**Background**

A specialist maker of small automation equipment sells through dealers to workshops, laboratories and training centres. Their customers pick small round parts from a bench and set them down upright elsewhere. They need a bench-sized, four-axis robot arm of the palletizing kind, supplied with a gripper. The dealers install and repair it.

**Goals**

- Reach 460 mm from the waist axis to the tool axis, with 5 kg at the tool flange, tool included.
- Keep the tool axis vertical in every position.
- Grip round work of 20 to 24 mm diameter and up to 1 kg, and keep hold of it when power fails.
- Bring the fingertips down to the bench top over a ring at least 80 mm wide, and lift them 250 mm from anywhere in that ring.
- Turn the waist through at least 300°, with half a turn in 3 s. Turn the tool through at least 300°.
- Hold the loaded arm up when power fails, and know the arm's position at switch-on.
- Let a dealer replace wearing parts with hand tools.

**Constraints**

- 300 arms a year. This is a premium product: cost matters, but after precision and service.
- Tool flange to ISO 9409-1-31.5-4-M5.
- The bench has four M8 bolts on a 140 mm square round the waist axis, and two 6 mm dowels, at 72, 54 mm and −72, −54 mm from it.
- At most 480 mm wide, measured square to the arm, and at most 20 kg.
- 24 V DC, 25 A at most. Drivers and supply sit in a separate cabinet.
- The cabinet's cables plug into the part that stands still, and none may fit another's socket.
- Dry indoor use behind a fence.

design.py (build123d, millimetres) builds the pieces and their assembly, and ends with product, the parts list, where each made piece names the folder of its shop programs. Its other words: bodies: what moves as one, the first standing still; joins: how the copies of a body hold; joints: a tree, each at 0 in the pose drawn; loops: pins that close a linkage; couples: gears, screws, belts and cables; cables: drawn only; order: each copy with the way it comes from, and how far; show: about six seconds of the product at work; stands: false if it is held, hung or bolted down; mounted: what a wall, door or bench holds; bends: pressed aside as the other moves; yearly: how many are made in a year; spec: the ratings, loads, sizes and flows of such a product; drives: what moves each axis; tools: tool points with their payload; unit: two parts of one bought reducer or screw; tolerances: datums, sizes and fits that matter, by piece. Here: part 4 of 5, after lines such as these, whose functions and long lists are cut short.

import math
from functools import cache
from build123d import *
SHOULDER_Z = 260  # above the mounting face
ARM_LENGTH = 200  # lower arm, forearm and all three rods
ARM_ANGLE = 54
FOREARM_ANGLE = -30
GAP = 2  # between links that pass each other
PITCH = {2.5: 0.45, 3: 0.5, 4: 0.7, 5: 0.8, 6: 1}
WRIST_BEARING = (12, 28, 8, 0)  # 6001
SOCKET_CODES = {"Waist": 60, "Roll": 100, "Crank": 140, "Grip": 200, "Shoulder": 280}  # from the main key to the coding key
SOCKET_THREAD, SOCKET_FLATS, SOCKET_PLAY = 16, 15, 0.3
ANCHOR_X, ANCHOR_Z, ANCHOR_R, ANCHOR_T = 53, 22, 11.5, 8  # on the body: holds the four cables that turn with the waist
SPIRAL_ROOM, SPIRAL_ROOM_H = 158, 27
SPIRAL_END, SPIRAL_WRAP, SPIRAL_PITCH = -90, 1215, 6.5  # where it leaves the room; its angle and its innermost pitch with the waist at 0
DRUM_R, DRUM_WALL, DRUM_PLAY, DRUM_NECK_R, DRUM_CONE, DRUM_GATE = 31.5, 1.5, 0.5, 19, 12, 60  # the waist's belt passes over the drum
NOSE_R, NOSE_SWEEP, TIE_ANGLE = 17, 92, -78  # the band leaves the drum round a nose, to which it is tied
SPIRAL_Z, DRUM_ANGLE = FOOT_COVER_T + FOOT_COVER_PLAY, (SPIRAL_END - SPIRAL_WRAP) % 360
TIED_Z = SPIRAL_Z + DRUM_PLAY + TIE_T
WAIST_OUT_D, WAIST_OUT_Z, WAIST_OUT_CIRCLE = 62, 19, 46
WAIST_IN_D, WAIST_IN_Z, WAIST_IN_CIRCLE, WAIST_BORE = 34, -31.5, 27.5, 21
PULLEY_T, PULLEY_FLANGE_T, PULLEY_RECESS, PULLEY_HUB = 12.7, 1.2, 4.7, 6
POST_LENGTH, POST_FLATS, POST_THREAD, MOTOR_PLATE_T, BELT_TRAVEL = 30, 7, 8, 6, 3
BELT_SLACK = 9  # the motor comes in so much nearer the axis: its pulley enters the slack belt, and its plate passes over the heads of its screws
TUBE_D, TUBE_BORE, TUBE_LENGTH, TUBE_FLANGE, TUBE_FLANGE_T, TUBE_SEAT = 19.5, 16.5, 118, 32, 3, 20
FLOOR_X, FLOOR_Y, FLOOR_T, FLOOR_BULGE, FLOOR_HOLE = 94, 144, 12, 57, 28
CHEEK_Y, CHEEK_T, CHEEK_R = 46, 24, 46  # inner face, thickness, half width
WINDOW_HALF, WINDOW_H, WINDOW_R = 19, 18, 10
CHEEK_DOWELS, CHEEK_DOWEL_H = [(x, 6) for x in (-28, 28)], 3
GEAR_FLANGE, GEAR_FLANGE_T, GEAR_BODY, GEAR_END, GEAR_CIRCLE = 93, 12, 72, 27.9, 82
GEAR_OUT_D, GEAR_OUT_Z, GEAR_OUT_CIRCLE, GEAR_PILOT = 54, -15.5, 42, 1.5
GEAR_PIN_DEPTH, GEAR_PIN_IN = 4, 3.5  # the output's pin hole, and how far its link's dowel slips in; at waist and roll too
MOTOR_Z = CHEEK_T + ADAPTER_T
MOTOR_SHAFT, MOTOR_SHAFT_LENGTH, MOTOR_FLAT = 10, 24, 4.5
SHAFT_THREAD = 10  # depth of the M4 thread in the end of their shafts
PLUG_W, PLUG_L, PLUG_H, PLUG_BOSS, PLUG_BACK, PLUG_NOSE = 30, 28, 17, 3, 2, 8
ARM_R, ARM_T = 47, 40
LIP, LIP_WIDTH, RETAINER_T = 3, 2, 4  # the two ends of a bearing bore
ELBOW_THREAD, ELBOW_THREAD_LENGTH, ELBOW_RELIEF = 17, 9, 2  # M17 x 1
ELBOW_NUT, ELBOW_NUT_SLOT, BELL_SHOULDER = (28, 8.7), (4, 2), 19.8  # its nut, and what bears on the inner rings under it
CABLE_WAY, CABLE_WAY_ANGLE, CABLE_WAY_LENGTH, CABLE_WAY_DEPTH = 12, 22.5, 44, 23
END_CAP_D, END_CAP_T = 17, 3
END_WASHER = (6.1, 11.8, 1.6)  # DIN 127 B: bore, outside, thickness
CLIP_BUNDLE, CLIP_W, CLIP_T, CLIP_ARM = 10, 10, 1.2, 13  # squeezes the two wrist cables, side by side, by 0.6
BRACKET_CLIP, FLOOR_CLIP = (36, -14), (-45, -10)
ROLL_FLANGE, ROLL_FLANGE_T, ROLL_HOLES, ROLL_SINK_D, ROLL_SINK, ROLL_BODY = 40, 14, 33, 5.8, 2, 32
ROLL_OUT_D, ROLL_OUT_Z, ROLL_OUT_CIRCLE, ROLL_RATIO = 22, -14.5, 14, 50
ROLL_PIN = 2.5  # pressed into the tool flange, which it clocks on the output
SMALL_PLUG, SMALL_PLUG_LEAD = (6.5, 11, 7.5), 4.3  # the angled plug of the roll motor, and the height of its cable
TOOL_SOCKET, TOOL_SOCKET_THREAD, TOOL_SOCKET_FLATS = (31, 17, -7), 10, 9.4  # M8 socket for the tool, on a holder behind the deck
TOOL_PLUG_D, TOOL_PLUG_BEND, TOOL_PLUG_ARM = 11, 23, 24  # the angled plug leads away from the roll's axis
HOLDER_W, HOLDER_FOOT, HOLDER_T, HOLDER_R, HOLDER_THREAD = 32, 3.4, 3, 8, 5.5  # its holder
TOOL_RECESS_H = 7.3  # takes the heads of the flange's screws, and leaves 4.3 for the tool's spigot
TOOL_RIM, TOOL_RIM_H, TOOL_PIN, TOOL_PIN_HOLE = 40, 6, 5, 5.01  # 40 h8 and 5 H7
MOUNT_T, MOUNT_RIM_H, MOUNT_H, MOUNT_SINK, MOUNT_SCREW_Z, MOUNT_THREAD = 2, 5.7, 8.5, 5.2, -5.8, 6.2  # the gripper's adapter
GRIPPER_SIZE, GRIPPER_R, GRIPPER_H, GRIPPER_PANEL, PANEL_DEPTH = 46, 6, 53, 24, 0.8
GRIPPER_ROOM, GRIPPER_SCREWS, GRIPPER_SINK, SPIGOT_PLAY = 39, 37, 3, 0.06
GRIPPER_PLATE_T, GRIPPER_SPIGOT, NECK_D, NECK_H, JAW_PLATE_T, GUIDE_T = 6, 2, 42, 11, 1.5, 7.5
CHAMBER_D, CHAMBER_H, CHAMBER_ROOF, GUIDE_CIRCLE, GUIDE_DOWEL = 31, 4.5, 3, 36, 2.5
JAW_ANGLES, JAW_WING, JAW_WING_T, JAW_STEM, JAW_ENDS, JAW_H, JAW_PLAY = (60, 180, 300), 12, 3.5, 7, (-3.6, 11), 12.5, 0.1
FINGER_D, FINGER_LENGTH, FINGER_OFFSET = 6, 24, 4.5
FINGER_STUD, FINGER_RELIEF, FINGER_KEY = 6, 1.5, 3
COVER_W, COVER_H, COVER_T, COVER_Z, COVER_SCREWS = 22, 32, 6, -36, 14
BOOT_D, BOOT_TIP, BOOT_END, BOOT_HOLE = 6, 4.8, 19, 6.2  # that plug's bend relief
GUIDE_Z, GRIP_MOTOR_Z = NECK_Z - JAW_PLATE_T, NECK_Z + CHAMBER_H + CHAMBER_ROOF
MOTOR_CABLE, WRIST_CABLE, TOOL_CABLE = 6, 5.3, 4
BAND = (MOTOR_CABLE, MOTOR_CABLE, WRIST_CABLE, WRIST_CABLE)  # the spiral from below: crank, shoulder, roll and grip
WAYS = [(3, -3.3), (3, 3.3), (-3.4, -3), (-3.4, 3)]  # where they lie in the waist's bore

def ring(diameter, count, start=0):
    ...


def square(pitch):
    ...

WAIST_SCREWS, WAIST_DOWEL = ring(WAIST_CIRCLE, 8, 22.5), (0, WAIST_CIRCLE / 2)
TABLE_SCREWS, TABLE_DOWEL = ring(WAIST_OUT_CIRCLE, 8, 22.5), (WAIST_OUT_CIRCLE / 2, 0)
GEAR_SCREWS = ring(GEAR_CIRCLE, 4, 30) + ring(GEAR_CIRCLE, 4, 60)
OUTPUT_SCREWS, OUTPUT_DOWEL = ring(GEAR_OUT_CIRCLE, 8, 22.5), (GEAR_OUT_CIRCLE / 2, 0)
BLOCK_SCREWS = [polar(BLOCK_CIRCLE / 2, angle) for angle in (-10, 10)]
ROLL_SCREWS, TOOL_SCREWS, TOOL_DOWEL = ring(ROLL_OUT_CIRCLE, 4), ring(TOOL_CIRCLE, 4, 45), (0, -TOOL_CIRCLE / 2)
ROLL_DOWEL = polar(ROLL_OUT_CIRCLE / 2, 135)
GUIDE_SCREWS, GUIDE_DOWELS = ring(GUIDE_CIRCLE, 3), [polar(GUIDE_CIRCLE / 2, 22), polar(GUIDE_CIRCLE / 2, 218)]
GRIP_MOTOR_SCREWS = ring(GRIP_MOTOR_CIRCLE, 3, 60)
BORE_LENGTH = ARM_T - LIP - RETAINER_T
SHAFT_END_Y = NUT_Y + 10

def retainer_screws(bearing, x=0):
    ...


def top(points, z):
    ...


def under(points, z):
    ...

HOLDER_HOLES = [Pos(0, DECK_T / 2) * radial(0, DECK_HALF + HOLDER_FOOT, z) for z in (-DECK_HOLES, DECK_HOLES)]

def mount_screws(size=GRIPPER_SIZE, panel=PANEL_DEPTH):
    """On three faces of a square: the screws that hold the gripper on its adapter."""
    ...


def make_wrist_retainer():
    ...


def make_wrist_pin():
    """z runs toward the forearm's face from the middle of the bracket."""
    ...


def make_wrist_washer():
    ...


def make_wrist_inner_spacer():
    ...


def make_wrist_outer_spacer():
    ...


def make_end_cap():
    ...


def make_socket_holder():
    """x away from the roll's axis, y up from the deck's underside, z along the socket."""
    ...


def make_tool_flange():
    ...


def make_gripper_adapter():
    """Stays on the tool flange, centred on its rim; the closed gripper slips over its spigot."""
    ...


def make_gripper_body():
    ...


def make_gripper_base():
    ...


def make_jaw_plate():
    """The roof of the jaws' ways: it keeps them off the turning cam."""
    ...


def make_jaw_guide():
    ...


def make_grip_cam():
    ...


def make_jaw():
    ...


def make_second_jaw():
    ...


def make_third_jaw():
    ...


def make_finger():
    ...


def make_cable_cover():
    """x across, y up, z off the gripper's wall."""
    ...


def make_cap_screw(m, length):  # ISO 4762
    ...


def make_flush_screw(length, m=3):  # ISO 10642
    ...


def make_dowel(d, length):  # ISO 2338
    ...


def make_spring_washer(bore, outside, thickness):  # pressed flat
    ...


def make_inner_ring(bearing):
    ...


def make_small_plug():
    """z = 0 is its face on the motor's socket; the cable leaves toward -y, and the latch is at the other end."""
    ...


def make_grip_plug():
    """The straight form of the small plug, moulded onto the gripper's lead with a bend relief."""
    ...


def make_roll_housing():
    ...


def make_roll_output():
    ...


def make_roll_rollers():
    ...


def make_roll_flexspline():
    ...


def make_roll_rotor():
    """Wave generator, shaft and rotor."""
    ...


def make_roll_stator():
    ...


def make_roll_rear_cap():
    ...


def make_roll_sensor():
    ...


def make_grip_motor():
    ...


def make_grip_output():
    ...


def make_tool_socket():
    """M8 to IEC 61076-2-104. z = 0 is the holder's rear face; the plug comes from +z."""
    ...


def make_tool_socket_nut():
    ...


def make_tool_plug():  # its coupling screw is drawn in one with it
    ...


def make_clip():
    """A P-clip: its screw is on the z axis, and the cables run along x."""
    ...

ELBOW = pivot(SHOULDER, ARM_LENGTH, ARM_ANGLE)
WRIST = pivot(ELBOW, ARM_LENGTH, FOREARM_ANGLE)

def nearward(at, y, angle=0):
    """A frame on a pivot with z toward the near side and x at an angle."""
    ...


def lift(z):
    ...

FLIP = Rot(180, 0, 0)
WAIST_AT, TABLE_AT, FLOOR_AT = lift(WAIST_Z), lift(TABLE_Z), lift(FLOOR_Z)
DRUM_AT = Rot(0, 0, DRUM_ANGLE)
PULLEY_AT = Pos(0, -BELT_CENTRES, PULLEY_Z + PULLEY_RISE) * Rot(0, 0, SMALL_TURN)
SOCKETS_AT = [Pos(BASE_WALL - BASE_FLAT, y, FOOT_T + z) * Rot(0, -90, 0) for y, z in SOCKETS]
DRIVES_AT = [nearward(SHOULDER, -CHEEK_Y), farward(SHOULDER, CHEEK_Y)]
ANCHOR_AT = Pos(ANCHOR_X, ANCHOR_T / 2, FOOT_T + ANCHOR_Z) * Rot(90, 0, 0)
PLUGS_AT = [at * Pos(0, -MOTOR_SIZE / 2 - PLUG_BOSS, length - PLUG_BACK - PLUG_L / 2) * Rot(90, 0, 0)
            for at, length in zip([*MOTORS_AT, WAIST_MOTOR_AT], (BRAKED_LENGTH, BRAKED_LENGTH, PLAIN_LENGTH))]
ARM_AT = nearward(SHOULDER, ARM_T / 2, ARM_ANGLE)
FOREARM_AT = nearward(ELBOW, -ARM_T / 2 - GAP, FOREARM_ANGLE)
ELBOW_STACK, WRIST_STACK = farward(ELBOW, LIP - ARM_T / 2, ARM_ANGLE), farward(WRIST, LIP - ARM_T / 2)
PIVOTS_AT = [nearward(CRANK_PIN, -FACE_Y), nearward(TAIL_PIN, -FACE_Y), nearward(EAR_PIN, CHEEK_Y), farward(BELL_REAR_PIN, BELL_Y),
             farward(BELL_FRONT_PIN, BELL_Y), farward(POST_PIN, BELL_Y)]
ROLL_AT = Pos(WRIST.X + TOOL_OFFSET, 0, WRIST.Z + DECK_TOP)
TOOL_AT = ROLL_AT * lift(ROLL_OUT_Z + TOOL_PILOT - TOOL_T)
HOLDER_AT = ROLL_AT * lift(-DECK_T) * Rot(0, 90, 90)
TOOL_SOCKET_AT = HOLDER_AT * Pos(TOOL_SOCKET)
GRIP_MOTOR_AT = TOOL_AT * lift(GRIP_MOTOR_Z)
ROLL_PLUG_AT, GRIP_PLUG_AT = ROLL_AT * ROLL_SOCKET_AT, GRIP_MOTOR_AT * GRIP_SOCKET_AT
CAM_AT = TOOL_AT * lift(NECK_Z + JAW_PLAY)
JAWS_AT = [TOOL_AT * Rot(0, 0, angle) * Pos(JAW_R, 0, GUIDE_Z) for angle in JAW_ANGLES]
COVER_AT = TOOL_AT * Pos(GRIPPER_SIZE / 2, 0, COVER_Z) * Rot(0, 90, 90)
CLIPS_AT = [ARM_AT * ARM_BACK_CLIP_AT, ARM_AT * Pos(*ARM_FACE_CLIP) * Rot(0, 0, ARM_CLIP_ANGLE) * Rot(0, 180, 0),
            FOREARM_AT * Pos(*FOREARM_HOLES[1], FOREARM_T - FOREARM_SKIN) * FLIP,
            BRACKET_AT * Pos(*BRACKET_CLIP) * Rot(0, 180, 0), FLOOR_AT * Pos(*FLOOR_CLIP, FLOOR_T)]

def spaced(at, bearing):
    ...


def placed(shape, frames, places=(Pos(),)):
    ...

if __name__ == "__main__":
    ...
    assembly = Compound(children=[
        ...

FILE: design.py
        *placed(make_inner_ring(WRIST_BEARING), spaced(WRIST_STACK, WRIST_BEARING)),  # Wrist bearing inner ring
        WRIST_STACK * lift(WRIST_BEARING[2]) * make_wrist_outer_spacer(),  # Wrist outer spacer-1
        WRIST_STACK * lift(WRIST_BEARING[2]) * make_wrist_inner_spacer(),  # Wrist inner spacer-1
        WRIST_STACK * lift(BORE_LENGTH) * make_wrist_retainer(),  # Wrist retainer-1
        *placed(make_flush_screw(10), [WRIST_STACK], top(retainer_screws(WRIST_BEARING), ARM_T - LIP)),  # Retainer screw
        WRIST_STACK * lift(-GAP - LIP) * make_wrist_washer(),  # Wrist washer-1
        nearward(WRIST, 0) * make_wrist_pin(),  # Wrist pin-1
        WRIST_STACK * lift(BORE_LENGTH) * make_end_cap(),  # End cap-1
        WRIST_STACK * lift(BORE_LENGTH + END_CAP_T) * make_spring_washer(*END_WASHER),  # End lock washer-1
        WRIST_STACK * lift(BORE_LENGTH + END_CAP_T + END_WASHER[2]) * make_cap_screw(6, 16),  # End screw-1
        *placed(make_clip(), CLIPS_AT),  # Cable clip
        *placed(make_cap_screw(4, 8), CLIPS_AT, [lift(2 * CLIP_T)]),  # Clip screw
        ROLL_AT * make_roll_housing(),  # Roll gearhead housing-1
        ROLL_AT * make_roll_rollers(),  # Roll crossed rollers-1
        ROLL_AT * make_roll_output(),  # Roll output-1
        ROLL_AT * make_roll_flexspline(),  # Roll flexspline-1
        ROLL_AT * make_roll_rotor(),  # Roll motor rotor-1
        ROLL_AT * make_roll_stator(),  # Roll motor stator-1
        ROLL_AT * make_roll_rear_cap(),  # Roll motor cap-1
        ROLL_AT * make_roll_sensor(),  # Roll motor sensor-1
        *placed(make_cap_screw(3, 20), [ROLL_AT], top(square(ROLL_HOLES), ROLL_FLANGE_T - ROLL_SINK)),  # Roll drive screw
        ROLL_PLUG_AT * make_small_plug(),  # Small plug-1
        GRIP_PLUG_AT * make_grip_plug(),  # Grip plug-1
        HOLDER_AT * make_socket_holder(),  # Socket holder-1
        *placed(make_cap_screw(3, 8), [HOLDER_AT], HOLDER_HOLES),  # Holder screw
        TOOL_SOCKET_AT * make_tool_socket(),  # Tool socket-1
        TOOL_SOCKET_AT * lift(HOLDER_T) * make_tool_socket_nut(),  # Tool socket nut-1
        TOOL_SOCKET_AT * make_tool_plug(),  # Tool plug-1
        ROLL_AT * Pos(*ROLL_DOWEL, ROLL_OUT_Z + GEAR_PIN_IN) * FLIP * make_dowel(ROLL_PIN, 8),  # Flange dowel-1
        TOOL_AT * make_tool_flange(),  # Tool flange-1
        *placed(make_cap_screw(3, 8), [TOOL_AT], under(ROLL_SCREWS, TOOL_RECESS_H)),  # Flange screw
        TOOL_AT * Pos(*TOOL_DOWEL, -6) * make_dowel(TOOL_PIN, 10),  # Tool dowel-1
        TOOL_AT * make_gripper_adapter(),  # Gripper adapter-1
        TOOL_AT * make_gripper_body(),  # Gripper body-1
        *placed(make_cap_screw(5, 12), [TOOL_AT], under(TOOL_SCREWS, MOUNT_SINK - MOUNT_H)),  # Gripper screw
        *placed(make_flush_screw(8), [TOOL_AT], mount_screws()),  # Gripper side screw
        TOOL_AT * make_gripper_base(),  # Gripper base-1
        *placed(make_cap_screw(3, 8), [TOOL_AT], under(square(GRIPPER_SCREWS), GRIPPER_SINK - GRIPPER_H - GRIPPER_PLATE_T)),  # Gripper base screw
        GRIP_MOTOR_AT * make_grip_motor(),  # Grip motor-1
        GRIP_MOTOR_AT * make_grip_output(),  # Grip motor output-1
        *placed(make_flush_screw(8), [GRIP_MOTOR_AT], under(GRIP_MOTOR_SCREWS, -CHAMBER_ROOF)),  # Grip motor screw
        CAM_AT * make_grip_cam(),  # Grip cam-1
        TOOL_AT * lift(GUIDE_Z) * make_jaw_plate(),  # Jaw plate-1
        TOOL_AT * lift(GUIDE_Z) * make_jaw_guide(),  # Jaw guide-1
        *placed(make_dowel(GUIDE_DOWEL, 8), [TOOL_AT], top(GUIDE_DOWELS, GUIDE_Z - 3)),  # Guide dowel
        *placed(make_cap_screw(2.5, 16), [TOOL_AT], under(GUIDE_SCREWS, GUIDE_Z - GUIDE_T)),  # Guide screw
        JAWS_AT[0] * make_jaw(),  # Jaw-1
        JAWS_AT[1] * make_second_jaw(),  # Second jaw-1
        JAWS_AT[2] * make_third_jaw(),  # Third jaw-1
        *placed(make_finger(), JAWS_AT, [Pos(FINGER_OFFSET, 0, -JAW_H)]),  # Finger
        COVER_AT * make_cable_cover(),  # Cable cover-1
        *placed(make_cap_screw(2.5, 8), [COVER_AT], top(ring(COVER_SCREWS, 2), COVER_T - 2.5)),  # Cover screw
    ])


# ---- The product
def copies(name, first=1, last=None):
    return [f"{name}-{k}" for k in range(first, (last or first) + 1)]


def each(number, *names):
    return [f"{name}-{number}" for name in names]


def share(name, count, number):
    """The copies of a piece that belong to one of several like joints."""
    return copies(name, count * (number - 1) + 1, count * number)


def made(name, material, finish, **more):
    return {name: {"folder": name.lower().replace(" ", "_"), "material": material, "finish": finish, **more}}


def unit(sold_as, parts):
    """One bought unit; each part has its material, finish, grams and, if any, threads."""
    return {name: {"bought": sold_as, "material": part[0], "finish": part[1], "grams": part[2], **({"threads": part[3]} if part[3:] else {})}
            for name, part in parts.items()}


def threads(m, points, start, end, male=False, pitch=None):
    return [{"male": male, "d": m, "pitch": pitch or PITCH[m], "from": [x, y, start], "to": [x, y, end]} for x, y in points]


def motor(sold_as, prefix, housing_grams, rotor_grams, *rotor_threads, **more):
    parts = {"cap": (CAST, SATIN, 45), "stator": ("laminated steel", "#34373b paint", 440), "windings": ("copper", "copper", 110),
             "bearing": (BEARING, BRIGHT, 5),
             "housing": (CAST, "#b9bdc3 paint", housing_grams), "sensor": ("FR4", "#1f6b3a plastic", 15),
             "rotor": (STEEL, BRIGHT, rotor_grams, *rotor_threads), **more}
    return unit(sold_as, {f"{prefix} {name}": part for name, part in parts.items()})


def ball_bearing(name, sold_as, inner_grams, outer_grams):
    return unit(sold_as, {f"{name} inner ring": (BEARING, BRIGHT, inner_grams), f"{name} outer ring": (BEARING, BRIGHT, outer_grams)})


def way(frame, x=0, y=0, z=1):
    return [round(v, 6) for v in (frame * Pos(x, y, z)).position - frame.position]


def spot(frame, x=0, y=0, z=0):
    return [round(v, 3) for v in (frame * Pos(x, y, z)).position]


def put(what, source, travel, **more):
    return {"put": [what] if isinstance(what, str) else what, "from": source, "travel": travel, **more}


def hinge(name, on, moves, at, axis, **more):
    return {"name": name, "type": "hinge", "on": on, "moves": moves, "at": [round(v, 3) for v in at], "axis": axis, **more}


ALLOY, STAINLESS, STEEL, BEARING, CAST = "aluminium 6061-T6", "stainless steel 303", "alloy steel 42CrMo4", "bearing steel", "die-cast aluminium"
SATIN, DARK, BRIGHT, BLACK = "aluminium", "#4a4d52 anodised aluminium", "bright steel", "blackened steel"
ABOVE, BELOW, NEAR, FAR, AHEAD, BACK = [0, 0, 1], [0, 0, -1], [0, -1, 0], [0, 1, 0], [1, 0, 0], [-1, 0, 0]
CAP_SCREWS = {"M2.5x8": ["Cover screw"], "M2.5x16": ["Guide screw"],
              "M3x8": ["Flange screw", "Gripper base screw", "Belt cover screw", "Holder screw"], "M3x12": ["Pulley screw", "Tension screw"],
              "M3x20": ["Roll drive screw", "Elbow screw"], "M4x8": ["Clip screw"], "M4x10": ["Hub screw"],
              "M4x12": ["Waist motor screw", "Turntable screw", "Crank screw"], "M4x16": ["Motor screw"],
              "M4x20": ["Waist reducer screw"], "M4x25": ["Adapter screw"], "M4x30": ["Arm screw"], "M4x50": ["Reducer screw"],
              "M5x12": ["Gripper screw"], "M5x16": ["Floor screw", "Cheek screw", "Stop block screw"], "M5x30": ["Pin screw"],
              "M6x16": ["Foot screw", "End screw"], "M6x20": ["Head screw"]}
STANDARD = {"Retainer screw": "ISO10642 M3x10", "Anchor screw": "ISO10642 M3x8", "Grip motor screw": "ISO10642 M3x8",
            "Gripper side screw": "ISO10642 M3x8", "Post screw": "ISO4017 M4x12", "Pulley set screw": "ISO4026 M4x5",
            "Base dowel": "ISO2338 4x10", "Turntable dowel": "ISO2338 4x10", "Crank dowel": "ISO2338 4x10",
            "Arm dowel": "ISO2338 4x20", "Floor dowel": "ISO2338 5x12", "Cheek dowel": "ISO2338 5x12", "Tool dowel": "ISO2338 5x10",
            "Flange dowel": "ISO2338 2.5x8", "Guide dowel": "ISO2338 2.5x8", "O-ring": "ORING 63x1.5", "Motor O-ring": "ORING 42x1.5",
            "Flush foot screw": "ISO10642 M6x16", "Foot cover screw": "ISO10642 M3x8", "Tube dowel": "ISO2338 2.5x8"}
JAWS = ("Jaw", "Second jaw", "Third jaw")

PIECES = {
    **made("Base foot", ALLOY, DARK), **made("Base body", "aluminium 6063-T6", DARK), **made("Base head", ALLOY, DARK),
    **{k: v for name in ("Motor plate", "Turntable", "Turret floor", "Near cheek", "Far cheek", "Motor adapter", "Crank", "Arm spacer",
                         "Lower arm", "Elbow retainer", "Forearm", "Bell crank", "Drive rod", "Levelling rod", "Wrist bracket", "Wrist retainer",
                         "Cable anchor", "Socket holder", "Tool flange", "Gripper adapter", "Gripper base", "Jaw guide")
       for k, v in made(name, ALLOY, SATIN).items()},
    **{k: v for name in ("Elbow inner spacer", "Elbow outer spacer", "Elbow collar", "Bell spacer", "Rod washer", "Rod spacer",
                         "Rod pin", "Wrist pin", "Wrist washer", "Wrist inner spacer", "Wrist outer spacer", "End cap")
       for k, v in made(name, STAINLESS, "stainless steel").items()},
    **made("Gripper body", ALLOY, "#a4aab2 anodised aluminium"), **made("Elbow shaft", STEEL, BLACK),
    **made("Elbow cap", ALLOY, "#15161a anodised aluminium"), **made("Grip cam", STEEL, BLACK),
    **made("Cable tube", "acetal (POM)", "white plastic"), **made("Cable cover", "acetal (POM)", "black plastic"),
    **made("Stop lever", STEEL, BLACK), **made("Belt cover", "aluminium 5052-H32", "#15161a anodised aluminium"),
    **made("Foot cover", "acetal (POM)", "black plastic"), **made("Cable drum", "PA12", "white plastic"),
    **made("Stop block", ALLOY, DARK), **made("Jaw plate", "stainless steel 420", "stainless steel"),
    **{k: v for name in JAWS for k, v in made(name, "stainless steel 420", "stainless steel",
                                              threads=threads(4, [(FINGER_OFFSET, 0)], -JAW_H, FINGER_STUD + 1.2 - JAW_H)).items()},
    **made("Finger", "stainless steel 420", "stainless steel", threads=threads(4, [(0, 0)], FINGER_RELIEF, FINGER_STUD, male=True)),
    **{name: {"bought": f"ISO4762 {size}", "finish": "stainless steel" if name == "Roll drive screw" else BLACK}
       for size, names in CAP_SCREWS.items() for name in names},
    **{name: {"bought": standard} for name, standard in STANDARD.items()},
    **unit("strain wave reducer, hollow unit 20, 50 to 1, 25 N m, bore 21, with crossed roller bearing", {
        "Waist reducer housing": (STEEL, BLACK, 670, threads(4, WAIST_SCREWS, 0, 8)), "Waist crossed rollers": (BEARING, BRIGHT, 25),
        "Waist lip seal": ("rubber NBR", "black rubber", 2),
        "Waist reducer output": (BEARING, BRIGHT, 245, threads(4, TABLE_SCREWS, WAIST_OUT_Z, WAIST_OUT_Z - 8.5)),
        "Waist flexspline": (STEEL, BRIGHT, 40),
        "Waist wave generator": (BEARING, BRIGHT, 140, threads(3, ring(WAIST_IN_CIRCLE, 6), WAIST_IN_Z, WAIST_IN_Z + 5))}),
    **unit("strain wave reducer, cup unit 20, 100 to 1, 40 N m, with crossed roller bearing, Oldham coupling and keyed hub for a 10 mm shaft", {
        "Reducer housing": (STEEL, BLACK, 500, threads(4, GEAR_SCREWS, 0, -GEAR_FLANGE_T) + threads(5, BLOCK_SCREWS, -GEAR_FLANGE_T, 0)),
        "Circular spline": ("ductile iron", "grey steel", 110), "Crossed rollers": (BEARING, BRIGHT, 25),
        "Lip seal": ("rubber NBR", "black rubber", 2),
        "Reducer output": (BEARING, BLACK, 230, threads(4, OUTPUT_SCREWS, GEAR_OUT_Z, GEAR_OUT_Z + 9.5)), "Flexspline": (STEEL, BRIGHT, 45),
        "Wave generator": (BEARING, BRIGHT, 80), "Oldham ring": (STEEL, BRIGHT, 6), "Input hub": (STEEL, BRIGHT, 23)}),
    **motor("closed-loop stepper motor 60 x 68, 24 V 3.8 A, 0.9 N m, with absolute encoder", "Waist motor", 90, 230),
    **motor("closed-loop stepper motor 60 x 118, 24 V 3.8 A, 1.2 N m, with absolute encoder and spring-applied brake 24 V", "Motor", 220, 260,
            threads(4, [(0, 0)], -MOTOR_SHAFT_LENGTH, SHAFT_THREAD - MOTOR_SHAFT_LENGTH), brake=(STEEL, "zinc steel", 230)),
    **unit("closed-loop stepper motor 28, 24 V 1.5 A, 0.1 N m, with absolute encoder, on a strain wave reducer 11, 50 to 1, 3.3 N m", {
        "Roll gearhead housing": (ALLOY, SATIN, 95), "Roll crossed rollers": (BEARING, BRIGHT, 3),
        "Roll output": (BEARING, BRIGHT, 26, threads(3, ROLL_SCREWS, ROLL_OUT_Z, ROLL_OUT_Z + 7)),
        "Roll flexspline": (STEEL, BRIGHT, 10), "Roll motor rotor": (STEEL, BRIGHT, 42),
        "Roll motor stator": ("laminated steel", "#26282c paint", 70), "Roll motor cap": (CAST, SATIN, 22),
        "Roll motor sensor": ("PBT-GF30", "black plastic", 22)}),
    **unit("brushless flat motor 32, 24 V 0.5 A, 0.024 N m, with Hall sensors, on a planetary gearbox 22, 53 to 1, 1.2 N m", {
        "Grip motor": (STEEL, "black paint", 120, threads(3, GRIP_MOTOR_SCREWS, 0, 6)), "Grip motor output": (STEEL, BRIGHT, 10)}),
    **unit("keyed motor cable plug with lock lever, 4 power contacts 6 A and 8 signal contacts",
           {"Motor plug": ("PBT-GF30", "black plastic", 22), "Plug latch": ("stainless spring steel 301", "stainless steel", 1.6)}),
    **unit("keyed angled cable plug with latch, 8 crimp contacts 2 A", {"Small plug": ("PA6", "black plastic", 1)}),
    **unit("keyed straight cable plug with latch and moulded strain relief, 8 contacts 2 A", {"Grip plug": ("PA6", "black plastic", 1.3)}),
    **{k: v for name, code in SOCKET_CODES.items()
       for k, v in unit(f"keyed panel socket M16 x 1.5 with flats, coding {code}, 4 power contacts 6 A and 8 signal contacts", {
           f"{name} socket": ("brass, nickel plated", "nickel", 18, threads(SOCKET_THREAD, [(0, 0)], 0, 14, male=True, pitch=1.5))}).items()},
    **unit("panel nut M16 x 1.5", {"Socket nut": ("brass, nickel plated", "nickel", 3, threads(SOCKET_THREAD, [(0, 0)], 0, 2.8, pitch=1.5))}),

    **unit("keyed panel socket M8, A-coded, 8 contacts 1.5 A, with nut", {
        "Tool socket": ("brass, nickel plated", "nickel", 6,
                        threads(TOOL_SOCKET_THREAD, [(0, 0)], 0, 9, male=True, pitch=0.75) + threads(8, [(0, 0)], 9, 3, pitch=1)),
        "Tool socket nut": ("brass, nickel plated", "nickel", 1, threads(TOOL_SOCKET_THREAD, [(0, 0)], 0, 2.5, pitch=0.75))}),
    **unit("keyed cable plug M8, A-coded, 8 contacts 1.5 A, angled",
           {"Tool plug": ("PBT-GF30", "black plastic", 7, threads(8, [(0, 0)], 9, 4, male=True, pitch=1))}),
    **ball_bearing("Elbow bearing", "sealed angular contact ball bearing 7904, 20 x 37 x 9, 25 degrees, for pairing", 12, 25),
    **ball_bearing("Wrist bearing", "ball bearing 6001-2RS, 12 x 28 x 8", 6, 16),
    **ball_bearing("Bell bearing", "flanged ball bearing F6803-2RS, 17 x 26 x 5", 2.8, 6),
    **ball_bearing("Rod bearing", "flanged ball bearing F6800-2RS, 10 x 19 x 5", 1.8, 4.2),
    **unit("timing pulley HTD 3M, 48 teeth, 9 mm belt, bore 21, with recess and six holes", {"Reducer pulley": (ALLOY, SATIN, 34)}),
    **unit("timing pulley HTD 3M, 24 teeth, 9 mm belt, bore 10, one flange",
           {"Motor pulley": (ALLOY, SATIN, 14, [{"male": False, "d": 4, "pitch": PITCH[4], "from": [10, 0, -PULLEY_HUB / 2],
                                                 "to": [MOTOR_FLAT, 0, -PULLEY_HUB / 2]}])}),
    **unit("urethane buffer block 12 x 16 x 14, Shore A 95", {"Waist stop": ("TPU", "black rubber", 3.2)}),
    **unit("urethane buffer pad 12 x 10 x 4, Shore A 95", {"Stop pad": ("TPU", "black rubber", 0.6)}),
    "Belt": {"bought": "timing belt round-tooth 3 mm, 9 wide, endless, 213 long, 71 teeth", "material": "rubber", "finish": "black rubber",
             "grams": 4, "flexible": True},
    **unit("hardened dowel pin 6 m6 x 40, steel, ISO 8734", {"Stop pin": ("hardened steel, 60 HRC", "ground steel", 8.9)}),
    **unit("hardened dowel pin 8 m6 x 20, steel, ISO 8734", {"Stop dog": ("hardened steel, 60 HRC", "ground steel", 7.9)}),
    **unit("diamond locating pin 5 x 10, hardened steel, round shank 5 m6 x 6, relieved head 3.98 x 4",
           {"Waist reducer dowel": ("hardened steel, 60 HRC", "ground steel", 1.2)}),
    **unit("parallel key DIN6885 A 3 x 3 x 10, steel C45", {"Shaft key": ("steel C45", BRIGHT, 0.66)}),
    **unit("rotary shaft seal 10 x 22 x 7, type A, nbr", {"Shaft seal": ("rubber NBR", "black rubber", 4.6)}),
    **unit("male-female hexagon standoff M4 x 30 + 8, 7 across flats, brass", {
        "Motor post": ("brass", "nickel", 10.8,
                       threads(4, [(0, 0)], -1.5 * PITCH[4], -POST_THREAD, male=True)
                        + threads(4, [(0, 0)], POST_LENGTH, POST_LENGTH - POST_THREAD))}),
    **unit("self-locking slotted shaft nut GUK M17 x 1, 28 x 8.7, with nylon ring",
           {"Elbow nut": ("steel C45", "zinc steel", 19, threads(ELBOW_THREAD, [(0, 0)], 0, ELBOW_NUT[1], pitch=1))}),
    **unit("spring lock washer M6, DIN 127 B, 6.1 x 11.8 x 1.6", {"End lock washer": ("spring steel", "zinc steel", 0.86)}),
    "Cable seal": {"bought": "slit sealing insert for a 16.5 mm bore, for two cables of 6 and two of 5.3", "material": "rubber NBR",
                   "finish": "black rubber", "grams": 1.3},
    "Cable liner": {"bought": "flanged plain bush 12 x 13 x 7, flange 17, plastic", "material": "PA6", "finish": "black plastic", "grams": 0.3},
    "Cable clip": {"bought": "nylon P-clip 10 mm, 10 wide, M4, black", "material": "PA6", "finish": "black plastic", "grams": 0.85, "flexible": True},
    "Cable tie": {"bought": "cable tie 3.6 x 140, nylon, 180 N", "material": "PA6", "finish": "black plastic", "grams": 0.71, "flexible": True},
}

WAIST_REDUCER = each(1, "Waist reducer housing", "Waist crossed rollers", "Waist lip seal", "Waist reducer output", "Waist flexspline",
                     "Waist wave generator")
WAIST_MOTOR = [*each(1, *(f"Waist motor {part}" for part in ("cap", "stator", "windings", "housing", "sensor", "rotor"))),
               *copies("Waist motor bearing", 1, 2)]
ROLL_CASE = each(1, "Roll gearhead housing", "Roll crossed rollers", "Roll motor stator", "Roll motor cap", "Roll motor sensor")


def reducer_case(n):
    return each(n, "Reducer housing", "Circular spline", "Crossed rollers", "Lip seal")


def motor_case(n):
    return [*each(n, "Motor cap", "Motor stator", "Motor windings", "Motor housing", "Motor brake", "Motor sensor"), *share("Motor bearing", 2, n)]


def drive_case(n):
    return [*reducer_case(n), *motor_case(n), *each(n, "O-ring", "Motor O-ring", "Motor adapter", "Shaft seal", "Motor plug", "Plug latch"),
            *share("Adapter screw", 8, n), *share("Reducer screw", 8, n), *share("Motor screw", 4, n)]


def wave_generator(n):
    return each(n, "Wave generator", "Oldham ring", "Input hub")


def drive_rotor(n):
    return [*wave_generator(n), *each(n, "Shaft key", "Hub screw", "Motor rotor")]


def pin_stack(*pivots):
    return [copy for n in pivots for copy in (*each(n, "Rod pin", "Pin screw", "Rod washer", "Rod spacer"), *share("Rod bearing inner ring", 2, n))]


def clips(first, last=None):
    return copies("Cable clip", first, last) + copies("Clip screw", first, last)


BODIES = {
    "base": ["Base foot-1", "Base body-1", "Base head-1"],
    "stop lever": ["Stop lever-1"],
    "waist rotor": each(1, "Waist motor rotor", "Motor pulley", "Pulley set screw"),
    "waist input": [*each(1, "Waist wave generator", "Reducer pulley"), *copies("Pulley screw", 1, 6)],
    "turret": [*each(1, "Turret floor", "Waist reducer output", "Waist flexspline", "Turntable", "Turntable dowel", "Stop dog", "Cable tube",
                     "Tube dowel", "Cable drum", "Cable tie", "Cable seal", "Near cheek", "Far cheek"), *copies("Turntable screw", 1, 8),
               *copies("Floor dowel", 1, 2), *copies("Floor screw", 1, 6), *copies("Cheek dowel", 1, 4), *copies("Cheek screw", 1, 8), *drive_case(1),
               *drive_case(2), *pin_stack(3), *copies("Stop block", 1, 2), *copies("Stop block screw", 1, 4), *copies("Stop pad", 1, 4), *clips(5)],
    "crank rotor": drive_rotor(1),
    "arm rotor": drive_rotor(2),
    "crank": [*each(1, "Crank", "Reducer output", "Flexspline", "Crank dowel"), *copies("Crank screw", 1, 8), *pin_stack(1),
              *copies("Stop pad", 5, 6)],
    "lower arm": [*each(1, "Lower arm", "Arm spacer", "Arm dowel", "Elbow outer spacer", "Elbow retainer"), *each(2, "Reducer output", "Flexspline"),
                  *copies("Arm screw", 1, 8),
                  *copies("Elbow bearing outer ring", 1, 2), *copies("Retainer screw", 1, 4), *clips(1, 2)],
    "forearm": [*each(1, "Forearm", "Elbow shaft", "Elbow cap", "Elbow inner spacer", "Elbow collar", "Elbow nut", "Cable liner"),
                *each(1, "Wrist pin", "Wrist washer", "Wrist inner spacer", "End cap", "End lock washer", "End screw"),
                *copies("Elbow screw", 1, 8),
                *(c for name in ("Elbow bearing inner ring", "Bell bearing inner ring", "Bell spacer", "Wrist bearing inner ring")
                  for c in copies(name, 1, 2)), *pin_stack(2), *clips(3)],
    "drive rod": ["Drive rod-1", *copies("Rod bearing outer ring", 1, 4)],
    "lower rod": ["Levelling rod-1", *copies("Rod bearing outer ring", 5, 8)],
    "bell crank": ["Bell crank-1", *copies("Bell bearing outer ring", 1, 2), *pin_stack(4, 5)],
    "upper rod": ["Levelling rod-2", *copies("Rod bearing outer ring", 9, 12)],
    "wrist": [*each(1, "Wrist bracket", "Wrist outer spacer", "Wrist retainer"), *copies("Wrist bearing outer ring", 1, 2),
              *copies("Retainer screw", 5, 8), *ROLL_CASE, *copies("Roll drive screw", 1, 4), *pin_stack(6), *clips(4),
              *each(1, "Small plug", "Socket holder", "Tool socket", "Tool socket nut", "Tool plug"), *copies("Holder screw", 1, 2)],
    "roll rotor": ["Roll motor rotor-1"],
    "tool": [*each(1, "Tool flange", "Roll output", "Roll flexspline", "Flange dowel", "Tool dowel", "Gripper adapter", "Gripper body",
                   "Gripper base", "Grip motor", "Jaw plate", "Jaw guide", "Cable cover", "Grip plug"), *copies("Guide dowel", 1, 2),
             *copies("Guide screw", 1, 3), *copies("Grip motor screw", 1, 3), *copies("Cover screw", 1, 2),
             *(c for name in ("Flange screw", "Gripper screw", "Gripper side screw", "Gripper base screw") for c in copies(name, 1, 4))],
    "cam": each(1, "Grip cam", "Grip motor output"),
    **{f"jaw {n}": [f"{name}-1", f"Finger-{n}"] for n, name in enumerate(JAWS, 1)},
}


def bearing(name, n):
    return each(n, f"{name} outer ring", f"{name} inner ring")


def drive_steps(n, cheek, inward, outward):
    """The wave generator is keyed and screwed to the motor in the open, and goes into the reducer with it."""
    motor_steps = [{"put": [f"Motor adapter-{n}"]}, put(f"Shaft seal-{n}", outward, 12), put(f"Motor O-ring-{n}", outward, 5),
                   put([*motor_case(n), f"Motor rotor-{n}"], outward, 30), put(share("Motor screw", 4, n), outward, 135),
                   {"put": [f"Shaft key-{n}"], "path": [way(DRIVES_AT[n - 1], 5, 0, 0), way(DRIVES_AT[n - 1], 0, 0, -20)]},
                   put(wave_generator(n), inward, 16), put(f"Hub screw-{n}", inward, 14)]
    return [{"put": [cheek]}, put([*reducer_case(n), *each(n, "Reducer output", "Flexspline")], inward, 35), put(f"O-ring-{n}", outward, 20),
            {"group": f"motor {n}", "steps": motor_steps}, put(f"@motor {n}", outward, 25), put(share("Adapter screw", 8, n), outward, 135),
            put(share("Reducer screw", 8, n), outward, 175)]


def bore_steps(link, name, screws):
    return [{"put": [link]}, put(bearing(f"{name} bearing", 1), FAR, 42), put(f"{name} outer spacer-1", FAR, 35),
            put(f"{name} inner spacer-1", FAR, 35), put(bearing(f"{name} bearing", 2), FAR, 18),
            put(f"{name} retainer-1", FAR, 8), put(screws, FAR, 14)]


def pair_steps(name, spacer, n, outward):
    return [put(bearing(name, 2 * n - 1), [-v for v in outward], 8), put(spacer, outward, 10), put(bearing(name, 2 * n), outward, 8)]


def rod_steps(group, rod_copy, pivots):
    """Builds a rod with its bearings, sets it on the two bushes that are pressed into its links, and pins it."""
    outward = [way(PIVOTS_AT[n - 1]) for n in pivots]
    steps = [{"group": group, "steps": [{"put": [rod_copy]}, *(step for n, out in zip(pivots, outward)
                                                               for step in pair_steps("Rod bearing", f"Rod spacer-{n}", n, out))]}]
    steps += [put(f"Rod washer-{n}", out, 6) for n, out in zip(pivots, outward)]
    steps.append(put(f"@{group}", outward[0], 20) if outward[0] == outward[1] else put(f"@{group}", way(ARM_AT, 0, 1, 0), 50))
    return steps + [put(f"{name}-{n}", out, 36) for n, out in zip(pivots, outward) for name in ("Rod pin", "Pin screw")]


# The bare cables are threaded through the finished arm, the drum and the loose foot, and their crimped contacts are set into plugs and sockets.
# Then the foot is screwed on, the band is laid into it with the waist at mid-range, and the cover closes it.
ORDER = [
    # Crank, spacer, turntable and tool flange lie on an anvil while their dowels are pressed in, so the reducers' bearings take none of that force
    {"group": "crank", "steps": [{"put": ["Crank-1"]}, put("Crank dowel-1", NEAR, 12)]},
    {"group": "arm spacer", "steps": [{"put": ["Arm spacer-1"]}, put("Arm dowel-1", NEAR, 20)]},
    {"group": "turntable", "steps": [{"put": ["Turntable-1"]}, put("Turntable dowel-1", BELOW, 12), put("Stop dog-1", AHEAD, 14),
                                     put("Tube dowel-1", ABOVE, 12), put(copies("Floor dowel", 1, 2), ABOVE, 10)]},
    {"group": "tool flange", "steps": [{"put": ["Tool flange-1"]}, put("Flange dowel-1", ABOVE, 10)]},
    {"group": "near drive", "steps": [*drive_steps(1, "Near cheek-1", FAR, NEAR), put("Stop block-2", FAR, 8),
                                      put(copies("Stop block screw", 3, 4), FAR, 24), put(copies("Stop pad", 3, 4), FAR, 14),
                                      put("@crank", FAR, 12), put(copies("Crank screw", 1, 8), FAR, 30), put(copies("Stop pad", 5, 6), FAR, 14)]},
    {"group": "lower arm", "steps": [*bore_steps("Lower arm-1", "Elbow", copies("Retainer screw", 1, 4)),
                                     put("Cable clip-1", way(CLIPS_AT[0]), 5), put("Clip screw-1", way(CLIPS_AT[0]), 15),
                                     put("Cable clip-2", FAR, 5), put("Clip screw-2", FAR, 15)]},
    {"group": "forearm", "steps": [{"put": ["Forearm-1"]}, put("Cable clip-3", FAR, 28), put("Clip screw-3", FAR, 35),
                                   put("Elbow shaft-1", FAR, 30), put(copies("Elbow screw", 1, 8), NEAR, 28)]},
    {"group": "bell crank", "steps": [{"put": ["Bell crank-1"]}, *pair_steps("Bell bearing", "Bell spacer-1", 1, FAR)]},
    {"group": "far drive", "steps": [*drive_steps(2, "Far cheek-1", NEAR, FAR), put("Stop block-1", NEAR, 8),
                                     put(copies("Stop block screw", 1, 2), NEAR, 24), put(copies("Stop pad", 1, 2), NEAR, 14),
                                     put("@arm spacer", NEAR, 22), put("@lower arm", NEAR, 15), put(copies("Arm screw", 1, 8), NEAR, 62),
                                     put("@forearm", NEAR, 73), put("Elbow collar-1", FAR, 35), put("@bell crank", FAR, 31),
                                     put("Bell spacer-2", FAR, 17), put("Elbow nut-1", FAR, 12), put("Cable liner-1", FAR, 10),
                                     *rod_steps("lower rod", "Levelling rod-1", (3, 4))]},
    {"group": "turret", "steps": [{"put": WAIST_REDUCER}, put("@turntable", ABOVE, 12), put(copies("Turntable screw", 1, 8), ABOVE, 20),
                                  put("Cable tube-1", ABOVE, TUBE_LENGTH + 5), put("Cable seal-1", ABOVE, 14),
                                  put("Turret floor-1", ABOVE, 10), put(copies("Floor screw", 1, 6), ABOVE, 25),
                                  put(copies("Cheek dowel", 1, 4), ABOVE, 12), put("Cable clip-5", ABOVE, 5), put("Clip screw-5", ABOVE, 15),
                                  put("@far drive", ABOVE, 15), put(share("Cheek screw", 4, 2), BELOW, 25),
                                  {"put": ["@near drive"], "path": [[0, 0, CHEEK_DOWEL_H + 0.3], [0, -80, 0]]},
                                  put(share("Cheek screw", 4, 1), BELOW, 25)]},
    {"group": "waist motor", "steps": [{"put": WAIST_MOTOR}, put("Motor pulley-1", ABOVE, 25), put("Pulley set screw-1", way(PULLEY_AT, 1, 0, 0), 10),
                                       put("Motor plate-1", ABOVE, 30), put(copies("Waist motor screw", 1, 4), BELOW, 75),
                                       put(each(3, "Motor plug", "Plug latch"), BACK, 10)]},
    {"group": "belt", "steps": [{"put": ["Reducer pulley-1"]}, {"put": ["Belt-1"], "in_place": "wound"}]},  # laid round the loose pulley
    {"group": "wrist", "steps": [*bore_steps("Wrist bracket-1", "Wrist", copies("Retainer screw", 5, 8)), put("Cable clip-4", FAR, 5),
                                 put("Clip screw-4", FAR, 15), put("Socket holder-1", FAR, 5), put(copies("Holder screw", 1, 2), FAR, 30),
                                 put("Tool socket-1", BACK, 12), put("Tool socket nut-1", AHEAD, 10)]},
    # Scroll, teeth and the jaws' ways are packed with lithium EP grease, NLGI 2
    {"group": "gripper", "steps": [{"put": ["Gripper base-1"]}, put(each(1, "Grip motor", "Grip motor output"), ABOVE, 22),
                                   put(copies("Grip motor screw", 1, 3), BELOW, 16), put("Grip cam-1", BELOW, 8),
                                   put(copies("Guide dowel", 1, 2), BELOW, 6), put("Jaw plate-1", BELOW, 8),
                                   {"group": "jaws", "steps": [{"put": ["Jaw guide-1"]}, put(each(1, *JAWS), ABOVE, 20)]},
                                   put("@jaws", BELOW, 8), put(copies("Guide screw", 1, 3), BELOW, 20), put("Gripper body-1", ABOVE, 48),
                                   put(copies("Gripper base screw", 1, 4), BELOW, 32), put(copies("Finger", 1, 3), BELOW, 10),
                                   put("Grip plug-1", AHEAD, 12), put("Cable cover-1", AHEAD, 18), put(copies("Cover screw", 1, 2), AHEAD, 12)]},
    {"group": "adapter", "steps": [{"put": ["Gripper adapter-1"]}, put("Tool dowel-1", ABOVE, 14)]},
    {"group": "anchor", "steps": [{"put": ["Cable anchor-1"]}, put("Cable seal-2", NEAR, 12)]},
    {"put": ["Base body-1"]}, put([f"{name} socket-1" for name in SOCKET_CODES], AHEAD, 20), put(copies("Socket nut", 1, 5), BACK, 14),
    put(copies("Base dowel", 1, 2), BELOW, 8), put(copies("Base dowel", 3, 4), ABOVE, 8),
    put("Base head-1", ABOVE, 10), put(copies("Head screw", 1, 4), ABOVE, 42),
    put("Waist reducer dowel-1", ABOVE, 25),  # pressed in with its lands along the screw circle
    put(copies("Waist stop", 1, 2), ABOVE, 18), put("Stop lever-1", ABOVE, 30), put("Stop pin-1", NEAR, 44),
    put("@turret", ABOVE, TUBE_LENGTH), put(copies("Waist reducer screw", 1, 8), BELOW, 135),
    put("@belt", BELOW, 100), put(copies("Pulley screw", 1, 6), BELOW, 100),
    put(copies("Motor post", 1, 4), BELOW, 120), put(copies("Post screw", 1, 4), BELOW, 90),
    # A finger through the window holds the belt open while the motor rises into it; the plate then slides under the heads of its loose screws.
    # For a new belt the drum is pulled off first. The belt passes over drum, anchor and the four unscrewed sockets, which stay wired
    {"put": ["@waist motor"], "path": [[0, BELT_SLACK, 0], [0, 0, -105]]},
    # The tension screw draws the plate with about 60 N, until the belt's span sounds right; a spanner through the vents then clamps the plate
    put("Tension screw-1", NEAR, 15), put("Belt cover-1", NEAR, 5), put(copies("Belt cover screw", 1, 4), NEAR, 12),
    *(put(each(n, "Motor plug", "Plug latch"), BELOW, 10) for n in (1, 2)),
    *rod_steps("drive rod", "Drive rod-1", (1, 2)),
    put("Wrist pin-1", NEAR, 72), put("Wrist washer-1", FAR, 42), put("@wrist", FAR, 42), put("End cap-1", FAR, 8), put("End lock washer-1", FAR, 8),
    put("End screw-1", FAR, 22),
    *rod_steps("upper rod", "Levelling rod-2", (5, 6)),
    put([*ROLL_CASE, *each(1, "Roll output", "Roll flexspline", "Roll motor rotor")], ABOVE, 20), put(copies("Roll drive screw", 1, 4), ABOVE, 80),
    put("@tool flange", BELOW, 8), put(copies("Flange screw", 1, 4), BELOW, 18),
    put("Small plug-1", AHEAD, 8), put("Elbow cap-1", NEAR, 10), put("Cable drum-1", BELOW, 50), {"put": ["Cable tie-1"], "in_place": "tied"},
    put("@anchor", BELOW, 60), put(copies("Anchor screw", 1, 2), AHEAD, 12),
    put("Base foot-1", BELOW, 35), put([*copies("Foot screw", 1, 2), *copies("Flush foot screw", 1, 2)], BELOW, 48),
    put("Foot cover-1", BELOW, 5), put(copies("Foot cover screw", 1, 4), BELOW, 12),
    put("@adapter", BELOW, 10), put(copies("Gripper screw", 1, 4), BELOW, 20), put("@gripper", BELOW, 10),
    *(put(f"Gripper side screw-{n}", way(at), 12) for n, at in enumerate(mount_screws(), 1)), put("Tool plug-1", AHEAD, 10),
]


def lead(body, frame, point, heading):
    return [body, spot(frame, *point), way(frame, *Vector(heading).normalized())]


def bends(body, frame, rows):
    """Each row is a place and a heading."""
    return [lead(body, frame, row[:3], row[3:]) for row in rows]


def quarter(body, frame, start, first, last, d):
    """A fixed bend of a little over three diameters, between two headings that are square to each other."""
    a, b, radius = Vector(first), Vector(last), 3.3 * d
    return [lead(body, frame, Vector(start) + (a * sin + b * (1 - cos)) * radius, a * cos + b * sin) for cos, sin in ring(2, 12)[:4]]


def clipped(body, n, offset, heading):
    """Straight through a P-clip."""
    return [lead(body, CLIPS_AT[n], (end * heading[0] * CLIP_W / 2, CLIP_ARM + offset, CLIP_BUNDLE / 2 + CLIP_T), heading) for end in (-1, 1)]


# For each cable of the band, its bends from the socket to the anchor, from there down into the foot, and up inside the drum
SOCKET_BENDS = [[(29, 33, 51, 11, -2, 0)], [(38, 31, 60, 9, -4, -1)],
                [(-17, 10, 60, 9, 10, 3), (30, 28, 58, 11, -2, -3)], [(-16, 10, 74, 12, 13, -1), (30, 29, 65, 10, -3, -3)]]
FOOT_BENDS = [[(49, -34, 47, -2, -9, -3), (45, -59, 30, -3, -6, -8), (35, -67, 15, -7, -3, -8)],
              [(48, -37, 53, -2, -8, -3), (42, -60, 36, -3, -6, -8), (30, -69, 20, -9, -3, -7)],
              [(42, -39, 49, -1, -4, -1), (36, -60, 37, -3, -7, -7), (24, -72, 23, -8, -3, -4)],
              [(43, -41, 56, -1, -9, -3), (35, -65, 40, -4, -5, -6), (22, -73, 28, -4, -1, -2)]]
DRUM_BENDS = [[(5, -18, 9, -11, 5, 3), (-5, -11, 17, -4, 5, 8), (-9, -2, 41, 2, 2, 11)],
              [(7, -20, 15, -14, 0, 5), (-5, -16, 24, -3, 3, 4), (-7, -8, 43, 4, 3, 9)],
              [(7, -18, 21, -8, 4, 3), (-2, -9, 28, -1, 2, 2), (-2, 2, 42, 1, 3, 7)],
              [(9, -19, 26, -3, 1, 1), (-1, -11, 35, -3, 6, 8), (1, -2, 48, 4, 3, 7)]]


def spiral(n):
    """From the foot's wall inward to the drum, and round its nose to the tie."""
    level, inner, outer = sum(BAND[:n]) + BAND[n] / 2, DRUM_R + MOTOR_CABLE / 2, (SPIRAL_ROOM - MOTOR_CABLE) / 2
    packed, nose = SPIRAL_PITCH * SPIRAL_WRAP / 360, DRUM_AT * Pos(DRUM_R - NOSE_R, 0, level)
    spread, points = outer - inner - packed, []
    for angle in range(SPIRAL_WRAP, -1, -45):
        t = angle / SPIRAL_WRAP
        r, slope = inner + packed * t + spread * t ** 3, (packed + 3 * spread * t ** 2) / math.radians(SPIRAL_WRAP) if 0 < t < 1 else 0
        points.append(lead("base" if angle > 180 else "turret", DRUM_AT * Rot(0, 0, angle), (r, 0, SPIRAL_Z + level), (-slope, -r, 0)))
    return points + [lead("turret", nose * Rot(0, 0, k * TIE_ANGLE / 3), (NOSE_R + MOTOR_CABLE / 2, 0, SPIRAL_Z + (TIED_Z - SPIRAL_Z) * (k / 3) ** 2),
                          (0, -30, k)) for k in (1, 2, 3)]


def through_waist(n):
    """From a socket through the anchor, round the spiral, and up through drum and tube."""
    return [lead("base", SOCKETS_AT[n + 1], (0, 0, -12), BELOW), *bends("base", Pos(), SOCKET_BENDS[n]),
            *(lead("base", ANCHOR_AT, (*WAYS[n], z), ABOVE) for z in (0, ANCHOR_T)), *bends("base", Pos(), FOOT_BENDS[n]), *spiral(n),
            *bends("turret", DRUM_AT, DRUM_BENDS[n]), lead("turret", FLOOR_AT, (*WAYS[n], 2 - TUBE_LENGTH), ABOVE)]


def into_plug(body, n):
    return lead(body, PLUGS_AT[n], (0, -PLUG_L / 2 - PLUG_NOSE, PLUG_H / 2), (0, 1, 0))


def to_shoulder(n, side):
    """Out through the window of a cheek."""
    outward = (0, side, 0)
    return [*quarter("turret", FLOOR_AT, (*WAYS[n], 0), ABOVE, outward, MOTOR_CABLE),
            lead("turret", FLOOR_AT, (0, side * (CHEEK_Y + MOTOR_Z), FLOOR_T + WINDOW_H / 2), outward), into_plug("turret", n)]


def to_wrist(n, side):
    """Round the shoulder, along the lower arm, through elbow shaft and forearm, and behind the wrist pivot.

    The shoulder's loop stands behind the arm's round foot, in its middle plane, between the planes of the two stops. It is 300 long between its
    clips, of which full reach takes 220, and it bends at 5 diameters or more. So does the free S, 170 long, from the forearm's clip to the bracket's.
    """
    s, channel = side * WRIST_CABLE / 2, FOREARM_AT * Rot(0, 0, CABLE_WAY_ANGLE)
    loop = Pos(0, FLOOR_CLIP[1] + CLIP_ARM - s, SHOULDER_Z)
    return [*quarter("turret", FLOOR_AT, (*WAYS[n], 0.7), ABOVE, BACK, WRIST_CABLE), *clipped("turret", 4, -s, BACK),
            *bends("turret", loop, [(-126, 0, -50, -3, 0, 2)]), *bends("lower arm", loop, [(-113, 0, 36, 9, 0, 4), (-30, 0, 59, 9, 0, 5)]),
            *clipped("lower arm", 0, -s, AHEAD), lead("lower arm", ARM_AT, (102 + 0.8 * s, 49 + 0.6 * s, 0.4 * s - 3), (12, -11, -8)),
            *clipped("lower arm", 1, s, BACK),
            *bends("lower arm", ARM_AT, [(154 + 0.3 * s, 4 + s, -32, 6, -2, -7), (186, s, -44.5, 3, 0, 1), (196, s, -37.5, 7, 0, 9),
                                         (ARM_LENGTH, s, ARM_T / 2 - SHAFT_END_Y, 0, 0, 1)]),
            lead("forearm", nearward(ELBOW, 15, (ARM_ANGLE + FOREARM_ANGLE + CABLE_WAY_ANGLE) / 2), (0, s, 0), ABOVE),
            *quarter("forearm", channel, (0, s, 2), ABOVE, AHEAD, WRIST_CABLE), lead("forearm", channel, (36, s, 19.5), AHEAD),
            lead("forearm", FOREARM_AT * Pos(62, 11) * Rot(0, 0, -30), (0, s, 18.5), AHEAD),
            *clipped("forearm", 2, -s, AHEAD), *bends("forearm", FOREARM_AT, [(141, s - 9, -14, 5, -2, -9), (180, s - 9, -51, 9, 3, -3)]),
            *clipped("wrist", 3, s, BACK)]


# Supply: 24 V DC, 25 A, from the cabinet, which also holds the five drivers, the two-channel stop relay and the door lock's safety timer.
# Cabinet and lock are left out.
# The open linkage works behind a fence, whose door switch lies in the stop circuit. A spring keeps the door locked, and a safety timer powers
# the lock open once the motor rail has been off for the longest stopping time.
#   Motor rail: 24 V, 14 A at most, through a 20 A fuse and the stop relay; the stop button opens it, and the brakes then close.
#   Control rail: 24 V, 2 A, fused apart; it feeds the drivers' logic and, at 5 V 0.1 A each, the absolute encoders.
# Each drive has one shielded robot cable, rated for 360 degrees of twist a metre and for flexing at 5 diameters, from a socket that takes
# no other drive's plug:
#   waist socket, motor and encoder: driver 1, 3.8 A, 0.5 mm2
#   shoulder socket, motor, encoder and brake: driver 2, 3.8 A, 0.5 mm2; brake output 24 V 0.25 A
#   crank socket, motor, encoder and brake: driver 3, 3.8 A, 0.5 mm2; brake output 24 V 0.25 A
#   roll socket, motor and encoder: driver 4, 1.5 A, 8 x 0.14 mm2
#   grip socket, to the tool socket on the wrist: driver 5, 0.5 A, 8 x 0.14 mm2
#   the gripper's own lead takes three phases and five Hall wires on: 8 x 0.08 mm2, without a shield
# The gripper homes on the open end of its scroll. At 0.5 A each finger presses with 50 N or more, and the scroll keeps that grip at a stop.
CABLES = [{"d": d, "finish": "#9a9ea4 plastic", "through": through} for d, through in (
    (MOTOR_CABLE, [lead("base", SOCKETS_AT[0], (0, 0, -12), BELOW),
                   *bends("base", Pos(), [(-32, 6, 98, 8, -9, -3), (-27, -13, 94, -2, -10, -1), (-36, -34, 94, -2, -6, -1),
                                          (-40, -47, 86, -1, -3, -4)]), into_plug("base", 2)]),
    (MOTOR_CABLE, [*through_waist(0), *to_shoulder(0, -1)]),
    (MOTOR_CABLE, [*through_waist(1), *to_shoulder(1, 1)]),
    (WRIST_CABLE, [*through_waist(2), *to_wrist(2, 1),
                   *bends("wrist", ROLL_AT, [(-8, 37, 15, 7, 0, 1), (15, 22, 18, 5, -11, 1), (18, 5, 26, 0, -9, 10)]),
                   lead("wrist", ROLL_PLUG_AT, (0, -SMALL_PLUG[1] / 2, SMALL_PLUG_LEAD), FAR)]),
    (WRIST_CABLE, [*through_waist(3), *to_wrist(3, -1), lead("wrist", TOOL_SOCKET_AT, (0, 0, -10), ABOVE)]),
)]
# The gripper's lead, 370 long, leaves both its plugs away from the roll's axis, one well above the other. Its free bow swings round with the
# tool, clear of gripper and wrist through the whole roll; it bends at 7 diameters or more and twists by 350 degrees a metre at most
CABLES.append({"d": TOOL_CABLE, "finish": "black rubber", "through": [
    lead("wrist", TOOL_SOCKET_AT, (TOOL_PLUG_ARM, 0, TOOL_PLUG_BEND), AHEAD),
    *bends("wrist", TOOL_AT, [(44, 128, 11, 3, 3, -2), (128, 107, -50, 1, -3, -1), (110, 31, -52, -6, -7, 2)]),
    lead("tool", GRIP_PLUG_AT, (0, 0, BOOT_END), BELOW)]})

product = {
    "name": "Four-axis parallel-link robot arm with three-finger gripper",
    "yearly": 300,
    "pieces": PIECES,
    "bodies": BODIES,
    # Every screw, set screw and nut also gets medium threadlocker, which is not listed
    "joins": [["Elbow cap-1", "Forearm-1", "press"], ["Cable tube-1", "Turntable-1", "press"], ["Cable seal-1", "Cable tube-1", "press"],
              ["Cable seal-2", "Cable anchor-1", "press"], ["Cable liner-1", "Elbow shaft-1", "press"], ["Stop pin-1", "Base head-1", "press"],
              ["Stop dog-1", "Turntable-1", "press"], ["Turntable dowel-1", "Turntable-1", "press"],
              ["Waist reducer dowel-1", "Base head-1", "press"], *([pin, "Base body-1", "press"] for pin in copies("Base dowel", 1, 4)),
              ["Crank dowel-1", "Crank-1", "press"], ["Arm dowel-1", "Arm spacer-1", "press"],
              ["Flange dowel-1", "Tool flange-1", "press"], ["Tool dowel-1", "Gripper adapter-1", "press"],
              *([pin, "Turntable-1", "press"] for pin in copies("Floor dowel", 1, 2)),
              *([pin, "Turret floor-1", "press"] for pin in copies("Cheek dowel", 1, 4)),
              *([pin, "Gripper base-1", "press"] for pin in copies("Guide dowel", 1, 2)),
              *([*each(n, "Shaft seal", "Motor adapter"), "press"] for n in (1, 2)),
              *([f"Rod washer-{n}", f"{link}-1", "press"]
                for n, link in enumerate(("Crank", "Forearm", "Far cheek", "Bell crank", "Bell crank", "Wrist bracket"), 1)),
              *([pad, "Base head-1", "glue"] for pad in copies("Waist stop", 1, 2)),
              *([pad, lug, "glue"] for n, lug in enumerate(("Stop block-1", "Stop block-2", "Crank-1"), 1) for pad in share("Stop pad", 2, n)),
              ["Small plug-1", "Roll motor cap-1", "snap"], ["Grip plug-1", "Grip motor-1", "snap"],
              ["Tube dowel-1", "Turntable-1", "press"], ["Cable drum-1", "Cable tube-1", "snap"], ["Cable tie-1", "Cable drum-1", "tie"],
              *([f"Plug latch-{n}", housing, "snap"]
                for n, housing in enumerate(("Motor housing-1", "Motor housing-2", "Waist motor housing-1"), 1))],
